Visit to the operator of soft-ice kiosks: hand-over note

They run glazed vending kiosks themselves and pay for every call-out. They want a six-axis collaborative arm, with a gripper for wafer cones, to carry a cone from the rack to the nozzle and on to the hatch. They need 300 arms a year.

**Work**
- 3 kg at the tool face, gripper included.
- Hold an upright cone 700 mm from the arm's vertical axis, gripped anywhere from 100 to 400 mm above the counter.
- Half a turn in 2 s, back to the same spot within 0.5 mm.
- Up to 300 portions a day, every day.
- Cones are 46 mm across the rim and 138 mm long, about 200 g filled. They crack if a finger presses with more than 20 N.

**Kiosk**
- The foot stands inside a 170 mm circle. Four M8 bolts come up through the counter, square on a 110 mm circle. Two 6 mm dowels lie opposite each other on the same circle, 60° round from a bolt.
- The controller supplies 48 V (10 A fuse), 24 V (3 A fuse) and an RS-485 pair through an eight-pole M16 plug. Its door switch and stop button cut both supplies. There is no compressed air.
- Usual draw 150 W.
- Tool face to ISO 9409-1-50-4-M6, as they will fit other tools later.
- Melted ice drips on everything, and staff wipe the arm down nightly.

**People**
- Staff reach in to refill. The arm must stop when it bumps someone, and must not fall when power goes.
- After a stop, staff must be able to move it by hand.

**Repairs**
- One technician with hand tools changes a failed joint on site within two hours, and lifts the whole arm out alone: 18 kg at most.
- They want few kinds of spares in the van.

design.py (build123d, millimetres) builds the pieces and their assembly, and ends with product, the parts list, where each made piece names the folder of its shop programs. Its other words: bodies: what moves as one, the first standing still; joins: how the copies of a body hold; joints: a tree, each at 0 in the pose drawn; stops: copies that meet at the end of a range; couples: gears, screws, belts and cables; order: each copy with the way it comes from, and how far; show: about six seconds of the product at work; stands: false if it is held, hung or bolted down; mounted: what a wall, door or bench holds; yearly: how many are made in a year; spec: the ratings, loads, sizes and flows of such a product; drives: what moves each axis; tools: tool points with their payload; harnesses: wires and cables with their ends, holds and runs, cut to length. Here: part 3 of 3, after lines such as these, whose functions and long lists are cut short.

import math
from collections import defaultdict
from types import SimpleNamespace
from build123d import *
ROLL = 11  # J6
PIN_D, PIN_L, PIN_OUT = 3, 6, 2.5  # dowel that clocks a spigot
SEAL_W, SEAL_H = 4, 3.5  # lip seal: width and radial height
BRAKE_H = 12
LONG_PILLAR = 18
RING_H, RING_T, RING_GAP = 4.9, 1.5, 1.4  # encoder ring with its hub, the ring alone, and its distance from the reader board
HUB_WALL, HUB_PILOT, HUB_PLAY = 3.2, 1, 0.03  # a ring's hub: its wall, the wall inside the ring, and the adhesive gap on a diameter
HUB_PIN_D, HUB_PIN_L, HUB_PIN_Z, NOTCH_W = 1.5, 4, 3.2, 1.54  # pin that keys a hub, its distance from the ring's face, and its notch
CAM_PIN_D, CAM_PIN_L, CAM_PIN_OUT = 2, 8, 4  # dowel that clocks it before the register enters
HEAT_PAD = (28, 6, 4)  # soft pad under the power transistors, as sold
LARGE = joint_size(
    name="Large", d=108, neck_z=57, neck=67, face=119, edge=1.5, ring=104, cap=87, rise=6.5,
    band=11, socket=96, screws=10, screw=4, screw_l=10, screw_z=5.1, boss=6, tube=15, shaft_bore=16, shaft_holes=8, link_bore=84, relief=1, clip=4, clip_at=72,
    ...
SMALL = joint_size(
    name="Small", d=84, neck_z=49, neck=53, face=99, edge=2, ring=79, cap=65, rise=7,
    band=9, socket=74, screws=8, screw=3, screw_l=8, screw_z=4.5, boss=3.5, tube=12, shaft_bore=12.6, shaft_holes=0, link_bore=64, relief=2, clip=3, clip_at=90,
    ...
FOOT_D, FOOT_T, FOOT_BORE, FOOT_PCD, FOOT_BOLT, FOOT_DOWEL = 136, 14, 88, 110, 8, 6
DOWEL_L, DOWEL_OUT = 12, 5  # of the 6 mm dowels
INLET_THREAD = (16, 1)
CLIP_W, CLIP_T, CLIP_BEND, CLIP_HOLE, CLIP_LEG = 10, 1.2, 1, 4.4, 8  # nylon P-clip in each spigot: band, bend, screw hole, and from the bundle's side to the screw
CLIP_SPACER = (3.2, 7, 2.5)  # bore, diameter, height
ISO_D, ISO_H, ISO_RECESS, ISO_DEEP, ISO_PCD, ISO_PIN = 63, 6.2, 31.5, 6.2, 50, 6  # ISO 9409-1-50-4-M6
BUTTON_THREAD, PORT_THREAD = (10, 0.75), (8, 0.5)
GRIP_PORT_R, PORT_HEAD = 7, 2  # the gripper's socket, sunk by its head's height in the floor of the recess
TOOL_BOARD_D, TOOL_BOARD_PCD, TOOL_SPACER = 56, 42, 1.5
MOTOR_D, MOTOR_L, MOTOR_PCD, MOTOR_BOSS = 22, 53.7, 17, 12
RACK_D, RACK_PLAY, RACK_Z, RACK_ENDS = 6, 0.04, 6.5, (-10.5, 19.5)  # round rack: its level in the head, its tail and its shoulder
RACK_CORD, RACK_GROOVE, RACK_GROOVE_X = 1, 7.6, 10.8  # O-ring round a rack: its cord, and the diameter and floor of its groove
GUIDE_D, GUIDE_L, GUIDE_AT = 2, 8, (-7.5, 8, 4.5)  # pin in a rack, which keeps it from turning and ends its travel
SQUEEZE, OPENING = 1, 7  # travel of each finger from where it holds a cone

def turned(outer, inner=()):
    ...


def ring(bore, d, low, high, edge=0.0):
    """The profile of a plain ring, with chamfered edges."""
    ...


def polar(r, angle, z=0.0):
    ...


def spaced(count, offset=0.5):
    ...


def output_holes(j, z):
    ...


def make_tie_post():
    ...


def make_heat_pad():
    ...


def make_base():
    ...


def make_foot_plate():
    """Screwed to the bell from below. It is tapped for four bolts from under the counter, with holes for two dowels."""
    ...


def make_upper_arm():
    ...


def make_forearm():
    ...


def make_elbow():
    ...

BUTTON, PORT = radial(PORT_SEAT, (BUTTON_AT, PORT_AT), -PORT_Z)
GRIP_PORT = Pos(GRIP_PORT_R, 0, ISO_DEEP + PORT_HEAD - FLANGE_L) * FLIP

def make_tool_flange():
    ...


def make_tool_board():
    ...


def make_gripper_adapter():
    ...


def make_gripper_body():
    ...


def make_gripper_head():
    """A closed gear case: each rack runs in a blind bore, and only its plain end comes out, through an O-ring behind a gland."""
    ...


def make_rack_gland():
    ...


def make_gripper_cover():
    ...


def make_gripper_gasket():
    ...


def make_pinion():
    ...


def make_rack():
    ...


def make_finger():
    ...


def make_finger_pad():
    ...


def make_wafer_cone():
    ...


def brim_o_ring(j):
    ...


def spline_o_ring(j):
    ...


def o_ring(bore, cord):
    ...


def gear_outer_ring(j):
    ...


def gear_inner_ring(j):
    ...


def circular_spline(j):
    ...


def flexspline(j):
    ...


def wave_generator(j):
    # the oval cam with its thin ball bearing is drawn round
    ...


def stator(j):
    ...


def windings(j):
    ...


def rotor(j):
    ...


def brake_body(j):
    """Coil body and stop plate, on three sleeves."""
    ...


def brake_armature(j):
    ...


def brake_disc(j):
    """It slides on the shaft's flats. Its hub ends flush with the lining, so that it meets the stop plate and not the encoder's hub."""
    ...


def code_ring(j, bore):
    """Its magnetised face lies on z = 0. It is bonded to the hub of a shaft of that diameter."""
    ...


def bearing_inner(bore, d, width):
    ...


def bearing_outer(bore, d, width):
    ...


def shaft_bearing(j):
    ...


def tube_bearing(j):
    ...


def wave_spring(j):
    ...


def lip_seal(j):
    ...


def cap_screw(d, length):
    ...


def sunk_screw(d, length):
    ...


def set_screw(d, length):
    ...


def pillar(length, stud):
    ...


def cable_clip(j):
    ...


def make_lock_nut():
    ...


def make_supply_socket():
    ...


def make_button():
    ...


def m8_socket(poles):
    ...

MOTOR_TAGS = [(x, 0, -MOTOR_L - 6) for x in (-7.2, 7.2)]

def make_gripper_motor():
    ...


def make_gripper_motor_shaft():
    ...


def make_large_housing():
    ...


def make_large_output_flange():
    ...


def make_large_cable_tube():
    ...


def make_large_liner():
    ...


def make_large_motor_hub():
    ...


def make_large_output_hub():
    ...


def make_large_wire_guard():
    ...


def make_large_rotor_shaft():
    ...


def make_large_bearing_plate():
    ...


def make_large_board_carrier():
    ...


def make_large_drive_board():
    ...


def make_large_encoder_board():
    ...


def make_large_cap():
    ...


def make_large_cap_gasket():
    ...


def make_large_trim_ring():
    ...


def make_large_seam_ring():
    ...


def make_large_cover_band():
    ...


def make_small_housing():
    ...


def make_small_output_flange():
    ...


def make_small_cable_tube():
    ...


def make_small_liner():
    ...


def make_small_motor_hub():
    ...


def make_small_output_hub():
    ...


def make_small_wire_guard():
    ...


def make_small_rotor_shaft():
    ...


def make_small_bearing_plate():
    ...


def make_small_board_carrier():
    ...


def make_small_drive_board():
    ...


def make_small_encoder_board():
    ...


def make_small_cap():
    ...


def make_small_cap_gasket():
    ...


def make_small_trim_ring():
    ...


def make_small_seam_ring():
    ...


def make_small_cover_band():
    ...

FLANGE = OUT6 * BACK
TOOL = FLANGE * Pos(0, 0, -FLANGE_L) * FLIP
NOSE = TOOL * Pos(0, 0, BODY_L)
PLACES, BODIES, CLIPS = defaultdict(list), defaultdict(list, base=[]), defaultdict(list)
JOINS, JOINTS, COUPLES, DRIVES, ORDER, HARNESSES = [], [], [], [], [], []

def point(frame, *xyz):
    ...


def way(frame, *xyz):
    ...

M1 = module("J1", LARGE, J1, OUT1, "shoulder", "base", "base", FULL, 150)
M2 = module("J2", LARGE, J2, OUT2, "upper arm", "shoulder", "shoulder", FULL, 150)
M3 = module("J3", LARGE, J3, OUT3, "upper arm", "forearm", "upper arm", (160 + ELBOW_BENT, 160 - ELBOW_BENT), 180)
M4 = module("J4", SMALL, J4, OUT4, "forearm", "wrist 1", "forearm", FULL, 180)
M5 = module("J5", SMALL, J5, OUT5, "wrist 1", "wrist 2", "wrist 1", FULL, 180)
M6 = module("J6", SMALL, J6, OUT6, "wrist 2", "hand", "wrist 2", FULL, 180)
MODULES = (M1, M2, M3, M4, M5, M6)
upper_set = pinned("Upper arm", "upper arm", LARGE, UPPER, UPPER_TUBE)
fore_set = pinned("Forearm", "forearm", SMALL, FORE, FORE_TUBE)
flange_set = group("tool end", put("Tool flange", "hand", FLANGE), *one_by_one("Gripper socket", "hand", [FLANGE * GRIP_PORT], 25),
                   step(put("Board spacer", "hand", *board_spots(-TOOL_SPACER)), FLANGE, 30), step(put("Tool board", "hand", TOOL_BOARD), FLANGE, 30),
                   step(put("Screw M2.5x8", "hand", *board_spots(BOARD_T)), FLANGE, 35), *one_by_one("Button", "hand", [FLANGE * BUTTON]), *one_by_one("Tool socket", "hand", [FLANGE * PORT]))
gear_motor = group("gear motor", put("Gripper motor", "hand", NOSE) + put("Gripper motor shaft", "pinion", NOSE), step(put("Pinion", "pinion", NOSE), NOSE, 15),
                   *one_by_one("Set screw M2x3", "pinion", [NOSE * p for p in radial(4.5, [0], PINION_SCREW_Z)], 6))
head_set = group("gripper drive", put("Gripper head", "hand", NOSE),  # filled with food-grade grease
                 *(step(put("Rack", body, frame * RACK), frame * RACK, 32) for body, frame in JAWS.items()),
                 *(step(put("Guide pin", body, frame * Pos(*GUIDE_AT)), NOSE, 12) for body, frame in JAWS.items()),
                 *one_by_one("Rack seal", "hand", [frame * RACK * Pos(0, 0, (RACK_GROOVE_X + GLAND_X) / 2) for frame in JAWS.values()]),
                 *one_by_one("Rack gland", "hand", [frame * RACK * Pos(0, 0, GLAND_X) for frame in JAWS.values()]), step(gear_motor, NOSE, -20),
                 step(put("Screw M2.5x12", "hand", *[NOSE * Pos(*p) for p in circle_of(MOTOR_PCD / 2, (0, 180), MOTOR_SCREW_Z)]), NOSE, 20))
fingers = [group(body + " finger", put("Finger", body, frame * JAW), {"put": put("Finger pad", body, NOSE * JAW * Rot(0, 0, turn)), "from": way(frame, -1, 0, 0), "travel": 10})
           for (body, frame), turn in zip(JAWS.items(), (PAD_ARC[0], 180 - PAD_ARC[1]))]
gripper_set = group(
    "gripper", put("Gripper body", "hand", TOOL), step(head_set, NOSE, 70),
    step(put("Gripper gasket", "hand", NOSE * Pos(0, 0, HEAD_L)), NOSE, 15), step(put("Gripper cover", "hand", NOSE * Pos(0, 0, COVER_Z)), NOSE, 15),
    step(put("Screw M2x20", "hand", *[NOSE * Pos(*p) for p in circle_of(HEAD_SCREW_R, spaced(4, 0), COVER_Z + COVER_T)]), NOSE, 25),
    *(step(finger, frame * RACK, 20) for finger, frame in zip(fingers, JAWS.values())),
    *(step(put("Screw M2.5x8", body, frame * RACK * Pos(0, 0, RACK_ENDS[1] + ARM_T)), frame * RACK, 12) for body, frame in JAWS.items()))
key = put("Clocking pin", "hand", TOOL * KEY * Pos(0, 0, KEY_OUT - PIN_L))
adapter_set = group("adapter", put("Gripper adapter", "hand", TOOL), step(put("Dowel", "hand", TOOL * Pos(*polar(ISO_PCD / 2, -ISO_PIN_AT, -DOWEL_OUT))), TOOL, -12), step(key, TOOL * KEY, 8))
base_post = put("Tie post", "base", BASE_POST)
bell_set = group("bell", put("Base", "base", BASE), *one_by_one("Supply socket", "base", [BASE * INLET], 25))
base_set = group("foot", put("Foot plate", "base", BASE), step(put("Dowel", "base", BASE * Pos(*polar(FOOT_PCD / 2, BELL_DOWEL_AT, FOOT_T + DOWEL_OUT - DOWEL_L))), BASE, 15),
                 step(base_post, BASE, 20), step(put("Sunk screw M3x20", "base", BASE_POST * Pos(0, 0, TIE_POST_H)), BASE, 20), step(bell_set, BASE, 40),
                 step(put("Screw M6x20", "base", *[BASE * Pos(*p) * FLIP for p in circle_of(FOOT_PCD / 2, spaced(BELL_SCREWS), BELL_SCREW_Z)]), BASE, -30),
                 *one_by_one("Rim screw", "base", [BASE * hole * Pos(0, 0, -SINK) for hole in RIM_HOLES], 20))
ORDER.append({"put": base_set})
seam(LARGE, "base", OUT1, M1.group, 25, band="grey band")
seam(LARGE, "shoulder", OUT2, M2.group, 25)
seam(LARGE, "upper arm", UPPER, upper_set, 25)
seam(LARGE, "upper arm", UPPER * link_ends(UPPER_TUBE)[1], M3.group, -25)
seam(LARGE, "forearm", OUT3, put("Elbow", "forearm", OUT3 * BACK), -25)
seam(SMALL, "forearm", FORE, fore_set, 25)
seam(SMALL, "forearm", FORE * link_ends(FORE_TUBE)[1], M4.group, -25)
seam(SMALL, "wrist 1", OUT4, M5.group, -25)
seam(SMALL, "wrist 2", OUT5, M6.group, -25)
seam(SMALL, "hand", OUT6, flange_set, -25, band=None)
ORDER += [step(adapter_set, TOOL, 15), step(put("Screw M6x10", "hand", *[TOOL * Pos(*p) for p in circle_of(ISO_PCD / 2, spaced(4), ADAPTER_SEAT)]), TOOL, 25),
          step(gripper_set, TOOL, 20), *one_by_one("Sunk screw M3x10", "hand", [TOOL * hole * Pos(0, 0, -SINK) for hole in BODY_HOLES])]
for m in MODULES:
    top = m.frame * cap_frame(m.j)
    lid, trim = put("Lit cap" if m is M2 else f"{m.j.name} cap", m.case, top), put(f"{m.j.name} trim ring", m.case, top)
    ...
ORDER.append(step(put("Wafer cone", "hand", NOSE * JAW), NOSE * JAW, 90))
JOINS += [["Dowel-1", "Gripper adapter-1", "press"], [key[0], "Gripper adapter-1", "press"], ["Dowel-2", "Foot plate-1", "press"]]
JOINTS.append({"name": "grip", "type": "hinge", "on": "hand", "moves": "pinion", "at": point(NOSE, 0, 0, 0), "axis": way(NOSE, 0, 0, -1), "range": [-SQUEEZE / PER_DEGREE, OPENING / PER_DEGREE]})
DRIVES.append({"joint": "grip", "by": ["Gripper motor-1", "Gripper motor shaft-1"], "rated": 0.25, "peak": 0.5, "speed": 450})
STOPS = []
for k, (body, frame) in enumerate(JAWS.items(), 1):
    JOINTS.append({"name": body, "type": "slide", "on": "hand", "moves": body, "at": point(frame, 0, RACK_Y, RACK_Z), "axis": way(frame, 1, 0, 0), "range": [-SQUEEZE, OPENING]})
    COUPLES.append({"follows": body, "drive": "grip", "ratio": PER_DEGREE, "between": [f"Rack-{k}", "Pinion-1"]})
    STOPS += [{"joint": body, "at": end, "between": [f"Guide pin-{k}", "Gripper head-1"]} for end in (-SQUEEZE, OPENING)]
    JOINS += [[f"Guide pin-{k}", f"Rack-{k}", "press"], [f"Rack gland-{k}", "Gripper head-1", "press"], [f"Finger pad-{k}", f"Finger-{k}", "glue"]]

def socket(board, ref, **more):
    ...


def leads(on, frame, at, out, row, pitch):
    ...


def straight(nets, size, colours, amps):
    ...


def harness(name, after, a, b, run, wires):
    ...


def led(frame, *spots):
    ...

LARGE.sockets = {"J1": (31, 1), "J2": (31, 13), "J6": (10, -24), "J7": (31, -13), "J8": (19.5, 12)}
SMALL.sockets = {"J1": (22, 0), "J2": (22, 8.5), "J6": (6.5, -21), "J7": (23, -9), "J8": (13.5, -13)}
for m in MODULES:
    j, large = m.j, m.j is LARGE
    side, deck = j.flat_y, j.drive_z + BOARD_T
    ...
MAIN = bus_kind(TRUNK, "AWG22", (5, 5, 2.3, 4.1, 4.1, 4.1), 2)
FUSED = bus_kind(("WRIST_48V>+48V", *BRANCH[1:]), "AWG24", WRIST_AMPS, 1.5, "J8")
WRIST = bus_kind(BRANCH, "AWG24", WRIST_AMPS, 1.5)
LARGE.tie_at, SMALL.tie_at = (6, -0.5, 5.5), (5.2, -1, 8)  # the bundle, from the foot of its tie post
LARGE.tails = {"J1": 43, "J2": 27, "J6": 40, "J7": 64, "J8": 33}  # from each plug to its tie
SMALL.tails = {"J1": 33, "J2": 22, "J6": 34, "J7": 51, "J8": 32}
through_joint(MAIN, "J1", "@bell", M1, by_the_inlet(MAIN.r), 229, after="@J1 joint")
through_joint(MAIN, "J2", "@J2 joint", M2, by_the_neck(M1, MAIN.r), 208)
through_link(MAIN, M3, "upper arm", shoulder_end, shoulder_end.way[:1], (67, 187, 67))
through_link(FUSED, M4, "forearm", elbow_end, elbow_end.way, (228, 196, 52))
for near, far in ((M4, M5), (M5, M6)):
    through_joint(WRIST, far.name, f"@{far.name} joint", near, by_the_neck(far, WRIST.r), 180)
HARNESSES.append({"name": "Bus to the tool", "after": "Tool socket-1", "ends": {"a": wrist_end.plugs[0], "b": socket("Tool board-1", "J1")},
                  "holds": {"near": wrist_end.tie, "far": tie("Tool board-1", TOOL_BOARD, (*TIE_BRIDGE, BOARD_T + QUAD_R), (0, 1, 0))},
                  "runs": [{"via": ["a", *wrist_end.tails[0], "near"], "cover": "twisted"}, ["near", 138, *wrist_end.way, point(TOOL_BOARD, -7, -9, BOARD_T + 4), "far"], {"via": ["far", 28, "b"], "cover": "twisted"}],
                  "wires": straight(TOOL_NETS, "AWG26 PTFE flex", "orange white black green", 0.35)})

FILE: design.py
for name, frame, ref, nets, colours, length, spot in (("Button", BUTTON, "J3", ("+12V", "GND", "BUTTON"), "red black white", 17, (-5.5, 0, -16)),
                                                      ("Tool socket", PORT, "J4", ("TOOL_12V", "TOOL_IN2", "GND", "TOOL_IN1"), "brown white blue black", 17, (-5.5, 0, -16)),
                                                      ("Gripper socket", GRIP_PORT, "J2", ("GRIP_A", "GRIP_B"), "brown blue", 21, (-1, 5, -12))):
    harness(name + " leads", "Tool socket-1", leads(name + "-1", FLANGE * frame, (0, 0, -8), (0, 0, -1), (1, 0, 0) if frame is GRIP_PORT else (0, 1, 0), 1), socket("Tool board-1", ref),
            ["a", length, point(FLANGE * frame, *spot), "b"], straight(nets, "AWG30 PTFE", colours, 0.4 if frame is GRIP_PORT else 0.1))
tags = {"on": "Gripper motor-1", "by": "solder", "at": point(NOSE, 0, 0, MOTOR_TAGS[0][2]), "out": way(NOSE, 0, 0, -1), "pins": {str(k): point(NOSE, *p) for k, p in enumerate(MOTOR_TAGS, 1)}}
plug = {"on": "Gripper socket-1", "by": "M8 3", "at": point(FLANGE * GRIP_PORT, 0, 0, PORT_HEAD), "out": way(TOOL, 0, 0, 1), "row": way(TOOL, 1, 0, 0)}  # snaps in, and stands 15 proud of the adapter
harness("Gripper lead", "Pinion-1", tags, plug, ["a", 110, *led(TOOL, (-8, 4, 46), (-2, 16, 36), (-16, 8, 24), (-14, -10, 24), (-3, -13, 36), (5, -4, 36)), "b"],
        [["GRIP_A", "a.1", "b.1", "AWG26 flex brown", 0.4], ["GRIP_B", "a.2", "b.3", "AWG26 flex blue", 0.4]])  # IEC 61076-2-104: a three-pole M8 has the pins 1, 3 and 4


def copies(piece, shape):
    return [place * shape for place in PLACES[piece]]


if __name__ == "__main__":
    assembly = Compound(children=[
        *copies("Foot plate", make_foot_plate()),  # Foot plate
        *copies("Base", make_base()),  # Base
        *copies("Upper arm", make_upper_arm()),  # Upper arm
        *copies("Elbow", make_elbow()),  # Elbow
        *copies("Forearm", make_forearm()),  # Forearm
        *copies("Tool flange", make_tool_flange()),  # Tool flange
        *copies("Tool board", make_tool_board()),  # Tool board
        *copies("Gripper adapter", make_gripper_adapter()),  # Gripper adapter
        *copies("Gripper body", make_gripper_body()),  # Gripper body
        *copies("Gripper head", make_gripper_head()),  # Gripper head
        *copies("Gripper cover", make_gripper_cover()),  # Gripper cover
        *copies("Gripper gasket", make_gripper_gasket()),  # Gripper gasket
        *copies("Pinion", make_pinion()),  # Pinion
        *copies("Rack", make_rack()),  # Rack
        *copies("Rack seal", o_ring(RACK_D, RACK_CORD)),  # Rack seal
        *copies("Rack gland", make_rack_gland()),  # Rack gland
        *copies("Guide pin", turned(*ring(0, GUIDE_D, 0, GUIDE_L, 0.2))),  # Guide pin
        *copies("Finger", make_finger()),  # Finger
        *copies("Finger pad", make_finger_pad()),  # Finger pad
        *copies("Gripper motor", make_gripper_motor()),  # Gripper motor
        *copies("Gripper motor shaft", make_gripper_motor_shaft()),  # Gripper motor shaft
        *copies("Supply socket", make_supply_socket()),  # Supply socket
        *copies("Tool socket", m8_socket(4)),  # Tool socket
        *copies("Gripper socket", m8_socket(3)),  # Gripper socket
        *copies("Button", make_button()),  # Button
        *copies("Wafer cone", make_wafer_cone()),  # Wafer cone
        *copies("Large housing", make_large_housing()),  # Large housing
        *copies("Large output flange", make_large_output_flange()),  # Large output flange
        *copies("Large cable tube", make_large_cable_tube()),  # Large cable tube
        *copies("Large liner", make_large_liner()),  # Large liner
        *copies("Large motor hub", make_large_motor_hub()),  # Large motor hub
        *copies("Large output hub", make_large_output_hub()),  # Large output hub
        *copies("Large wire guard", make_large_wire_guard()),  # Large wire guard
        *copies("Large rotor shaft", make_large_rotor_shaft()),  # Large rotor shaft
        *copies("Large bearing plate", make_large_bearing_plate()),  # Large bearing plate
        *copies("Large board carrier", make_large_board_carrier()),  # Large board carrier
        *copies("Large drive board", make_large_drive_board()),  # Large drive board
        *copies("Large encoder board", make_large_encoder_board()),  # Large encoder board
        *copies("Large cap", make_large_cap()),  # Large cap
        *copies("Large cap gasket", make_large_cap_gasket()),  # Large cap gasket
        *copies("Large trim ring", make_large_trim_ring()),  # Large trim ring
        *copies("Large seam ring", make_large_seam_ring()),  # Large seam ring
        *copies("Large cover band", make_large_cover_band()),  # Large cover band
        *copies("Large flexspline", flexspline(LARGE)),  # Large flexspline
        *copies("Large wave generator", wave_generator(LARGE)),  # Large wave generator
        *copies("Large circular spline", circular_spline(LARGE)),  # Large circular spline
        *copies("Large crossed roller outer ring", gear_outer_ring(LARGE)),  # Large crossed roller outer ring
        *copies("Large crossed roller inner ring", gear_inner_ring(LARGE)),  # Large crossed roller inner ring
        *copies("Large stator", stator(LARGE)),  # Large stator
        *copies("Large windings", windings(LARGE)),  # Large windings
        *copies("Large rotor", rotor(LARGE)),  # Large rotor
        *copies("Large brake body", brake_body(LARGE)),  # Large brake body
        *copies("Large brake armature", brake_armature(LARGE)),  # Large brake armature
        *copies("Large brake disc", brake_disc(LARGE)),  # Large brake disc
        *copies("Large motor code ring", code_ring(LARGE, LARGE.journal)),  # Large motor code ring
        *copies("Large output code ring", code_ring(LARGE, LARGE.tube)),  # Large output code ring

        *copies("Large lip seal", lip_seal(LARGE)),  # Large lip seal
        *copies("Large wave spring", wave_spring(LARGE)),  # Large wave spring
        *copies("Large bearing inner ring", bearing_inner(*shaft_bearing(LARGE))),  # Large bearing inner ring
        *copies("Large bearing outer ring", bearing_outer(*shaft_bearing(LARGE))),  # Large bearing outer ring
        *copies("Large tube bearing inner ring", bearing_inner(*tube_bearing(LARGE))),  # Large tube bearing inner ring
        *copies("Large tube bearing outer ring", bearing_outer(*tube_bearing(LARGE))),  # Large tube bearing outer ring
        *copies("Large brim O-ring", o_ring(*brim_o_ring(LARGE))),  # Large brim O-ring
        *copies("Large spline O-ring", o_ring(*spline_o_ring(LARGE))),  # Large spline O-ring
        *copies("Large cable clip", cable_clip(LARGE)),  # Large cable clip
        *copies("Small housing", make_small_housing()),  # Small housing
        *copies("Small output flange", make_small_output_flange()),  # Small output flange
        *copies("Small cable tube", make_small_cable_tube()),  # Small cable tube
        *copies("Small liner", make_small_liner()),  # Small liner
        *copies("Small motor hub", make_small_motor_hub()),  # Small motor hub
        *copies("Small output hub", make_small_output_hub()),  # Small output hub
        *copies("Small wire guard", make_small_wire_guard()),  # Small wire guard
        *copies("Small rotor shaft", make_small_rotor_shaft()),  # Small rotor shaft
        *copies("Small bearing plate", make_small_bearing_plate()),  # Small bearing plate
        *copies("Small board carrier", make_small_board_carrier()),  # Small board carrier
        *copies("Small drive board", make_small_drive_board()),  # Small drive board
        *copies("Small encoder board", make_small_encoder_board()),  # Small encoder board
        *copies("Small cap", make_small_cap()),  # Small cap
        *copies("Small cap gasket", make_small_cap_gasket()),  # Small cap gasket
        *copies("Small trim ring", make_small_trim_ring()),  # Small trim ring
        *copies("Small seam ring", make_small_seam_ring()),  # Small seam ring
        *copies("Small cover band", make_small_cover_band()),  # Small cover band
        *copies("Small flexspline", flexspline(SMALL)),  # Small flexspline
        *copies("Small wave generator", wave_generator(SMALL)),  # Small wave generator
        *copies("Small circular spline", circular_spline(SMALL)),  # Small circular spline
        *copies("Small crossed roller outer ring", gear_outer_ring(SMALL)),  # Small crossed roller outer ring
        *copies("Small crossed roller inner ring", gear_inner_ring(SMALL)),  # Small crossed roller inner ring
        *copies("Small stator", stator(SMALL)),  # Small stator
        *copies("Small windings", windings(SMALL)),  # Small windings
        *copies("Small rotor", rotor(SMALL)),  # Small rotor
        *copies("Small brake body", brake_body(SMALL)),  # Small brake body
        *copies("Small brake armature", brake_armature(SMALL)),  # Small brake armature
        *copies("Small brake disc", brake_disc(SMALL)),  # Small brake disc
        *copies("Small motor code ring", code_ring(SMALL, SMALL.journal)),  # Small motor code ring
        *copies("Small output code ring", code_ring(SMALL, SMALL.tube)),  # Small output code ring
        *copies("Small lip seal", lip_seal(SMALL)),  # Small lip seal
        *copies("Small wave spring", wave_spring(SMALL)),  # Small wave spring
        *copies("Small bearing inner ring", bearing_inner(*shaft_bearing(SMALL))),  # Small bearing inner ring
        *copies("Small bearing outer ring", bearing_outer(*shaft_bearing(SMALL))),  # Small bearing outer ring
        *copies("Small tube bearing inner ring", bearing_inner(*tube_bearing(SMALL))),  # Small tube bearing inner ring
        *copies("Small tube bearing outer ring", bearing_outer(*tube_bearing(SMALL))),  # Small tube bearing outer ring
        *copies("Small brim O-ring", o_ring(*brim_o_ring(SMALL))),  # Small brim O-ring
        *copies("Small spline O-ring", o_ring(*spline_o_ring(SMALL))),  # Small spline O-ring
        *copies("Small cable clip", cable_clip(SMALL)),  # Small cable clip
        *copies("Large grey band", make_large_cover_band()),  # Large grey band
        *copies("Lit cap", make_large_cap()),  # Lit cap
        *copies("Heat pad", make_heat_pad()),  # Heat pad
        *copies("Board spacer", turned(*ring(2.7, 5, 0, TOOL_SPACER))),  # Board spacer
        *copies("Long pillar", pillar(LONG_PILLAR, 10)),  # Long pillar
        *copies("Tie post", make_tie_post()),  # Tie post
        *copies("Clip spacer", turned(*ring(*CLIP_SPACER[:2], 0, CLIP_SPACER[2]))),  # Clip spacer
        *copies("Washer M3", turned(*ring(3.2, 7, 0, 0.5))),  # Washer M3
        *copies("Lock nut M3", make_lock_nut()),  # Lock nut M3
        *copies("Screw M2x6", cap_screw(2, 6)),  # Screw M2x6
        *copies("Screw M2x8", cap_screw(2, 8)),  # Screw M2x8
        *copies("Screw M2x20", cap_screw(2, 20)),  # Screw M2x20
        *copies("Screw M2.5x8", cap_screw(2.5, 8)),  # Screw M2.5x8
        *copies("Screw M2.5x12", cap_screw(2.5, 12)),  # Screw M2.5x12
        *copies("Screw M2.5x16", cap_screw(2.5, 16)),  # Screw M2.5x16
        *copies("Screw M2.5x25", cap_screw(2.5, 25)),  # Screw M2.5x25
        *copies("Screw M3x6", cap_screw(3, 6)),  # Screw M3x6
        *copies("Screw M3x10", cap_screw(3, 10)),  # Screw M3x10
        *copies("Screw M3x16", cap_screw(3, 16)),  # Screw M3x16
        *copies("Screw M3x20", cap_screw(3, 20)),  # Screw M3x20
        *copies("Screw M3x25", cap_screw(3, 25)),  # Screw M3x25
        *copies("Screw M6x10", cap_screw(6, 10)),  # Screw M6x10
        *copies("Screw M6x20", cap_screw(6, 20)),  # Screw M6x20
        *copies("Sunk screw M3x10", sunk_screw(3, 10)),  # Sunk screw M3x10
        *copies("Sunk screw M3x8", sunk_screw(3, 8)),  # Sunk screw M3x8
        *copies("Sunk screw M3x16", sunk_screw(3, 16)),  # Sunk screw M3x16
        *copies("Sunk screw M3x20", sunk_screw(3, 20)),  # Sunk screw M3x20
        *copies("Sunk screw M4x10", sunk_screw(4, 10)),  # Sunk screw M4x10
        *copies("Rim screw", sunk_screw(5, 16)),  # Rim screw
        *copies("Set screw M2x3", set_screw(2, 3)),  # Set screw M2x3
        *copies("Hub pin", turned(*ring(0, HUB_PIN_D, 0, HUB_PIN_L, 0.15))),  # Hub pin
        *copies("Cam pin", turned(*ring(0, CAM_PIN_D, 0, CAM_PIN_L, 0.3))),  # Cam pin
        *copies("Clocking pin", turned(*ring(0, PIN_D, 0, PIN_L, 0.3))),  # Clocking pin
        *copies("Dowel", turned(*ring(0, ISO_PIN, 0, DOWEL_L, 0.5))),  # Dowel
    ])

# ---------------------------------------------------------------- the product

WHITE, CAP_WHITE, CHAMPAGNE = "#e8e5de paint", "#eceae4 plastic", "#8f8770 plastic"
ALLOY, CASTING = "aluminium 6061-T6", "aluminium A356"  # castings are heat treated to T6 before machining


def made(name, material, finish, **more):
    return {name: {"folder": name.lower().replace(" ", "_"), "material": material, "finish": finish, **more}}


def bought(name, sold_as, material, finish, grams, **more):
    return {name: {"bought": sold_as, "material": material, "finish": finish, "grams": grams, **more}}


def thread(d, pitch, start, end, male=False):
    return {"male": male, "d": d, "pitch": pitch, "from": list(start), "to": list(end)}


def joint_pieces(j, gear_torques, motor_torque, brake_torque, bearing, thin_bearing, grams):
    n, g = j.name, SimpleNamespace(**grams)
    gear = f"strain wave reducer, hat type with crossed roller bearing, size {j.gear}, {j.ratio} to 1, {gear_torques}"
    motor = f"frameless servo motor {j.stator} x {j.stack} with side leads, bore {j.rotor_bore}, 48 V, {motor_torque} N m"
    brake = f"thin spring-applied brake {brake_torque} N m, 24 V 6 W, flush hub, bore {j.journal}, {j.brake_d} x {BRAKE_H}"
    steady = "thin ball bearing {}-2RS, {} x {} x {}".format(thin_bearing, *tube_bearing(j))
    spring = f"wave spring washer for bearing {bearing}, 3 waves, strip {j.spring_w} x {j.spring_t}, {j.spring_free} high when free, {j.preload} N at {j.spring_h}"
    low = j.spline_z + j.spline_w
    code = lambda name, bore, weight: bought(f"{n} {name} code ring", f"magnetic nonius ring {j.code_d} x {bore + 2 * HUB_PILOT} x {RING_T}, {j.pole_pairs} and {j.pole_pairs - 1} pole pairs, 1.28 mm poles",
                                             "stainless steel 430", "blackened steel", weight)
    return {
        **made(f"{n} housing", CASTING, WHITE),
        **made(f"{n} output flange", ALLOY, "aluminium"),
        **made(f"{n} cable tube", "stainless steel 304", "stainless steel"),
        **made(f"{n} liner", "PTFE", "white plastic", set=True),
        **made(f"{n} motor hub", "stainless steel 303", "stainless steel"),
        **made(f"{n} output hub", "stainless steel 303", "stainless steel"),
        **made(f"{n} wire guard", "acetal (POM)", "black plastic"),
        **made(f"{n} rotor shaft", "stainless steel 420", "stainless steel"),
        **made(f"{n} bearing plate", ALLOY, "aluminium"),
        **made(f"{n} board carrier", ALLOY, "aluminium"),
        **made(f"{n} drive board", "FR4", "green"),
        **made(f"{n} encoder board", "FR4", "green"),
        **made(f"{n} cap", "PC", CAP_WHITE),
        **made(f"{n} cap gasket", "foam", "black foam"),
        **made(f"{n} trim ring", "TPU", CHAMPAGNE),
        **made(f"{n} seam ring", "rubber NBR", "#6b665c rubber"),
        **made(f"{n} cover band", "silicone", "#e8e5de plastic"),
        **bought(f"{n} flexspline", gear, "alloy steel", "bright steel", g.hat),
        **bought(f"{n} wave generator", gear, "bearing steel", "bright steel", g.cam),
        **bought(f"{n} circular spline", gear, "ductile iron", "grey steel", g.spline),
        **bought(f"{n} crossed roller outer ring", gear, "bearing steel", "grey steel", g.outer),
        **bought(f"{n} crossed roller inner ring", gear, "bearing steel", "bright steel", g.inner, threads=[thread(3, 0.5, a, b) for a, b in zip(output_holes(j, low), output_holes(j, low + 6))]),
        **bought(f"{n} stator", motor, "laminated silicon steel", "steel", g.stack),
        **bought(f"{n} windings", motor, "copper, potted", "copper", g.coils),
        **bought(f"{n} rotor", motor, "steel ring with neodymium magnets", "nickel", g.rotor),
        **bought(f"{n} brake body", brake, "mild steel S235", "zinc steel", g.brake),
        **bought(f"{n} brake armature", brake, "mild steel S235", "grey steel", g.armature),
        **bought(f"{n} brake disc", brake, "steel hub with friction linings", "black linings", g.disc),
        **code("motor", j.journal, g.code),
        **code("output", j.tube, g.code),
        **bought(f"{n} lip seal", f"rotary shaft seal {j.land} x {j.land + 2 * SEAL_H:g} x {SEAL_W}, springless, nbr", "rubber NBR", "black rubber", 2),
        **bought(f"{n} wave spring", spring, "spring steel", "bright steel", g.spring, flexible=True),
        **bought(f"{n} tube bearing inner ring", steady, "bearing steel", "bright steel", g.steady[0]),
        **bought(f"{n} tube bearing outer ring", steady, "bearing steel", "bright steel", g.steady[1]),
        **bought(f"{n} cable clip", f"nylon P-clip {j.clip} mm, {CLIP_W} wide, M4, black", "PA6", "black plastic", 0.5, flexible=True),
        f"{n} bearing inner ring": {"bought": f"BEARING {bearing}"},  # the sealed kind, 2RS, which keeps the gear's grease in
        f"{n} bearing outer ring": {"bought": f"BEARING {bearing}"},
        f"{n} brim O-ring": {"bought": "ORING {:g}x{:g}".format(*brim_o_ring(j))},
        f"{n} spline O-ring": {"bought": "ORING {:g}x{:g}".format(*spline_o_ring(j))},
    }


def pose(seconds, *angles):
    return {"move": {m.name: angle for m, angle in zip(MODULES, angles)}, "seconds": seconds}


def standoff(name, length, stud, metal, grams):
    return bought(name, f"hexagon pillar M3 x {length} + {stud}, 5.5 across flats, {metal}", metal, metal, grams,
                  threads=[thread(3, 0.5, (0, 0, -0.75), (0, 0, -stud), True), thread(3, 0.5, (0, 0, length), (0, 0, length - 6))])


product = {
    "name": "Kiosk collaborative arm",
    "yearly": 300,
    "pieces": {
        **joint_pieces(LARGE, "high-torque series, 64 N m lasting (52 at 2000 rpm), 113 N m peak", 1.0, 0.9, 6804, 6702,
                       dict(hat=62, cam=92, spline=88, outer=270, inner=298, stack=124.9, coils=106.5, rotor=92, brake=130, armature=25, disc=18, code=22, spring=0.9, steady=(1.1, 2.5))),
        **joint_pieces(SMALL, "7.8 N m, 28 N m peak", 0.25, 0.25, 6802, 6701,
                       dict(hat=42, cam=34, spline=38, outer=146, inner=130, stack=39.6, coils=43, rotor=32.5, brake=70, armature=14, disc=11, code=6, spring=0.4, steady=(0.9, 2.2))),
        **made("Lit cap", "PC", "#c2daf6 plastic", folder="large_cap"),  # opal white, lit blue by the drive board's lamp
        **made("Large grey band", "silicone", "#96948e plastic", folder="large_cover_band"),
        **made("Foot plate", ALLOY, "aluminium"),
        **made("Base", CASTING, "#96948e paint"),
        **made("Upper arm", ALLOY, WHITE),
        **made("Elbow", CASTING, WHITE),
        **made("Forearm", ALLOY, WHITE),
        **made("Tool flange", ALLOY, "polished aluminium"),
        **made("Tool board", "FR4", "green"),
        **made("Gripper adapter", ALLOY, "aluminium"),
        **made("Gripper body", ALLOY, WHITE),
        **made("Gripper head", ALLOY, WHITE),
        **made("Gripper cover", "stainless steel 304", "stainless steel"),
        **made("Gripper gasket", "silicone", "#e8e5de rubber"),
        **made("Pinion", "phosphor bronze", "bronze"),
        **made("Rack", "stainless steel 303", "stainless steel"),
        **made("Rack gland", "stainless steel 303", "stainless steel"),
        **made("Tie post", ALLOY, "aluminium"),
        **made("Finger", ALLOY, "aluminium"),
        **made("Finger pad", "rubber EPDM", "#3c3c3c rubber"),
        **bought("Gripper motor", "dc motor with planetary gearhead 22 mm, 84 to 1, 12 V, 90 rpm, 0.25 N m", "steel and zinc", "steel", 80.5,
                 threads=[thread(2.5, 0.45, polar(MOTOR_PCD / 2, a), polar(MOTOR_PCD / 2, a, -4)) for a in spaced(4, 0)]),
        **bought("Gripper motor shaft", "dc motor with planetary gearhead 22 mm, 84 to 1, 12 V, 90 rpm, 0.25 N m", "steel C45", "steel", 2),
        **bought("Supply socket", "circular panel socket M16, front mount, 8 pins, 100 V, 7 A", "brass, nickel plated", "nickel", 16, threads=[thread(*INLET_THREAD, (0, 0, 0), (0, 0, -10), True)]),
        **bought("Tool socket", "circular panel socket M8, front mount, 4 pins with leads, 30 V, 3 A", "brass, nickel plated", "black plastic", 4, threads=[thread(*PORT_THREAD, (0, 0, 0), (0, 0, -8), True)]),
        **bought("Gripper socket", "circular panel socket M8, front mount, sealed, 3 pins with leads, 60 V, 3 A", "brass, nickel plated", "black plastic", 4, threads=[thread(*PORT_THREAD, (0, 0, 0), (0, 0, -8), True)]),
        **bought("Heat pad", "thermal gap pad {} x {} x {}, very soft, 6 W/m K, adhesive on one side".format(*HEAT_PAD), "silicone", "#8a8f9a rubber", 2),
        **bought("Button", "piezo push button 10 mm with leads, momentary, lit blue 12 V", "aluminium", "#2f74d0 plastic", 3, threads=[thread(*BUTTON_THREAD, (0, 0, 0), (0, 0, -8), True)]),
        **bought("Board spacer", "nylon spacer 2.7 x 5 x 1.5", "PA6", "white plastic", 0.1),
        **bought("Clip spacer", "nylon spacer {} x {} x {}".format(*CLIP_SPACER), "PA6", "white plastic", 0.1),
        **bought("Wafer cone", "wafer cone 46 x 138", "wafer", "#d8963c paint", 12, prop=True),
        **standoff("Long pillar", LONG_PILLAR, 10, "stainless steel", 4),
        **{f"Screw {size}": {"bought": f"ISO4762 {size}"} for size in ("M2x6", "M2x8", "M2.5x12", "M2.5x16", "M2.5x25", "M3x6", "M3x10", "M3x16", "M3x20", "M3x25", "M6x10", "M6x20")},
        **{f"Screw {size}": {"bought": f"ISO4762 {size}", "finish": "stainless steel"} for size in ("M2x20", "M2.5x8")},
        **{f"Sunk screw {size}": {"bought": f"ISO10642 {size}", "finish": "stainless steel"} for size in ("M3x8", "M3x10", "M3x16", "M3x20", "M4x10")},
        "Set screw M2x3": {"bought": "ISO4026 M2x3"},
        "Washer M3": {"bought": "ISO7089 M3"},
        "Lock nut M3": {"bought": "ISO10511 M3"},
        "Rack seal": {"bought": f"ORING {RACK_D}x{RACK_CORD}"},  # food-grade NBR
        "Hub pin": {"bought": f"ISO2338 {HUB_PIN_D}x{HUB_PIN_L}"},
        "Cam pin": {"bought": f"ISO2338 {CAM_PIN_D}x{CAM_PIN_L}"},
        "Rim screw": {"bought": "ISO10642 M5x16", "finish": "blackened steel"},
        "Clocking pin": {"bought": f"ISO2338 {PIN_D}x{PIN_L}"},
        "Dowel": {"bought": f"ISO2338 {ISO_PIN}x{DOWEL_L}"},
        "Guide pin": {"bought": f"ISO2338 {GUIDE_D}x{GUIDE_L}"},
    },
    "bodies": dict(BODIES),
    "joins": JOINS,  # all screws and pillars but those of the caps also take thread locker
    "joints": JOINTS,
    "couples": COUPLES,
    "stops": STOPS,
    "drives": DRIVES,
    "tools": [{"on": "Tool flange-1", "at": point(TOOL, 0, 0, 0), "payload_kg": 3}],
    "harnesses": HARNESSES,
    "order": ORDER,
    "show": [
        pose(0.6, 0, -1.3, -1.8, 1.8, 0, -ROLL),  # the cone upright under the nozzle
        pose(0.5, -5.5, -3.8, 2.9, 4.1, 5.5, -ROLL),  # a sinking swirl while it fills
        pose(0.5, 0.9, 1.2, 2.2, 8.3, -0.9, -ROLL),
        pose(0.5, 2.7, -3.9, 9.8, 10.9, -2.7, -ROLL),
        pose(1.1, 43.4, 3.8, 18.6, 27.3, 65.6, -ROLL),  # over to the hatch
        pose(0.8, 43.4, 17.5, 35.2, 57.7, 65.6, -ROLL),  # down into the holder
        {"move": {"grip": 78}, "seconds": 0.5},
        {"move": {"grip": 0}, "seconds": 0.4},
        pose(1.4, 0, 0, 0, 0, 0, 0),
    ],
    "stands": False,
    "mounted": ["Foot plate-1"],
    "spec": {
        "grams": 14300,
        "volts": 48,
        "watts": 150,
        "mates": [["Foot plate-1", f"PCD {FOOT_PCD}"], ["Tool flange-1", f"PCD {ISO_PCD}"]],
        "work": [{"drive": "grip", "by": "motor", "out": "right jaw", "travel": SQUEEZE + OPENING, "newtons": 20, "rated": 250}],  # at the rack; its guide leaves two thirds of that at the finger
    },
}
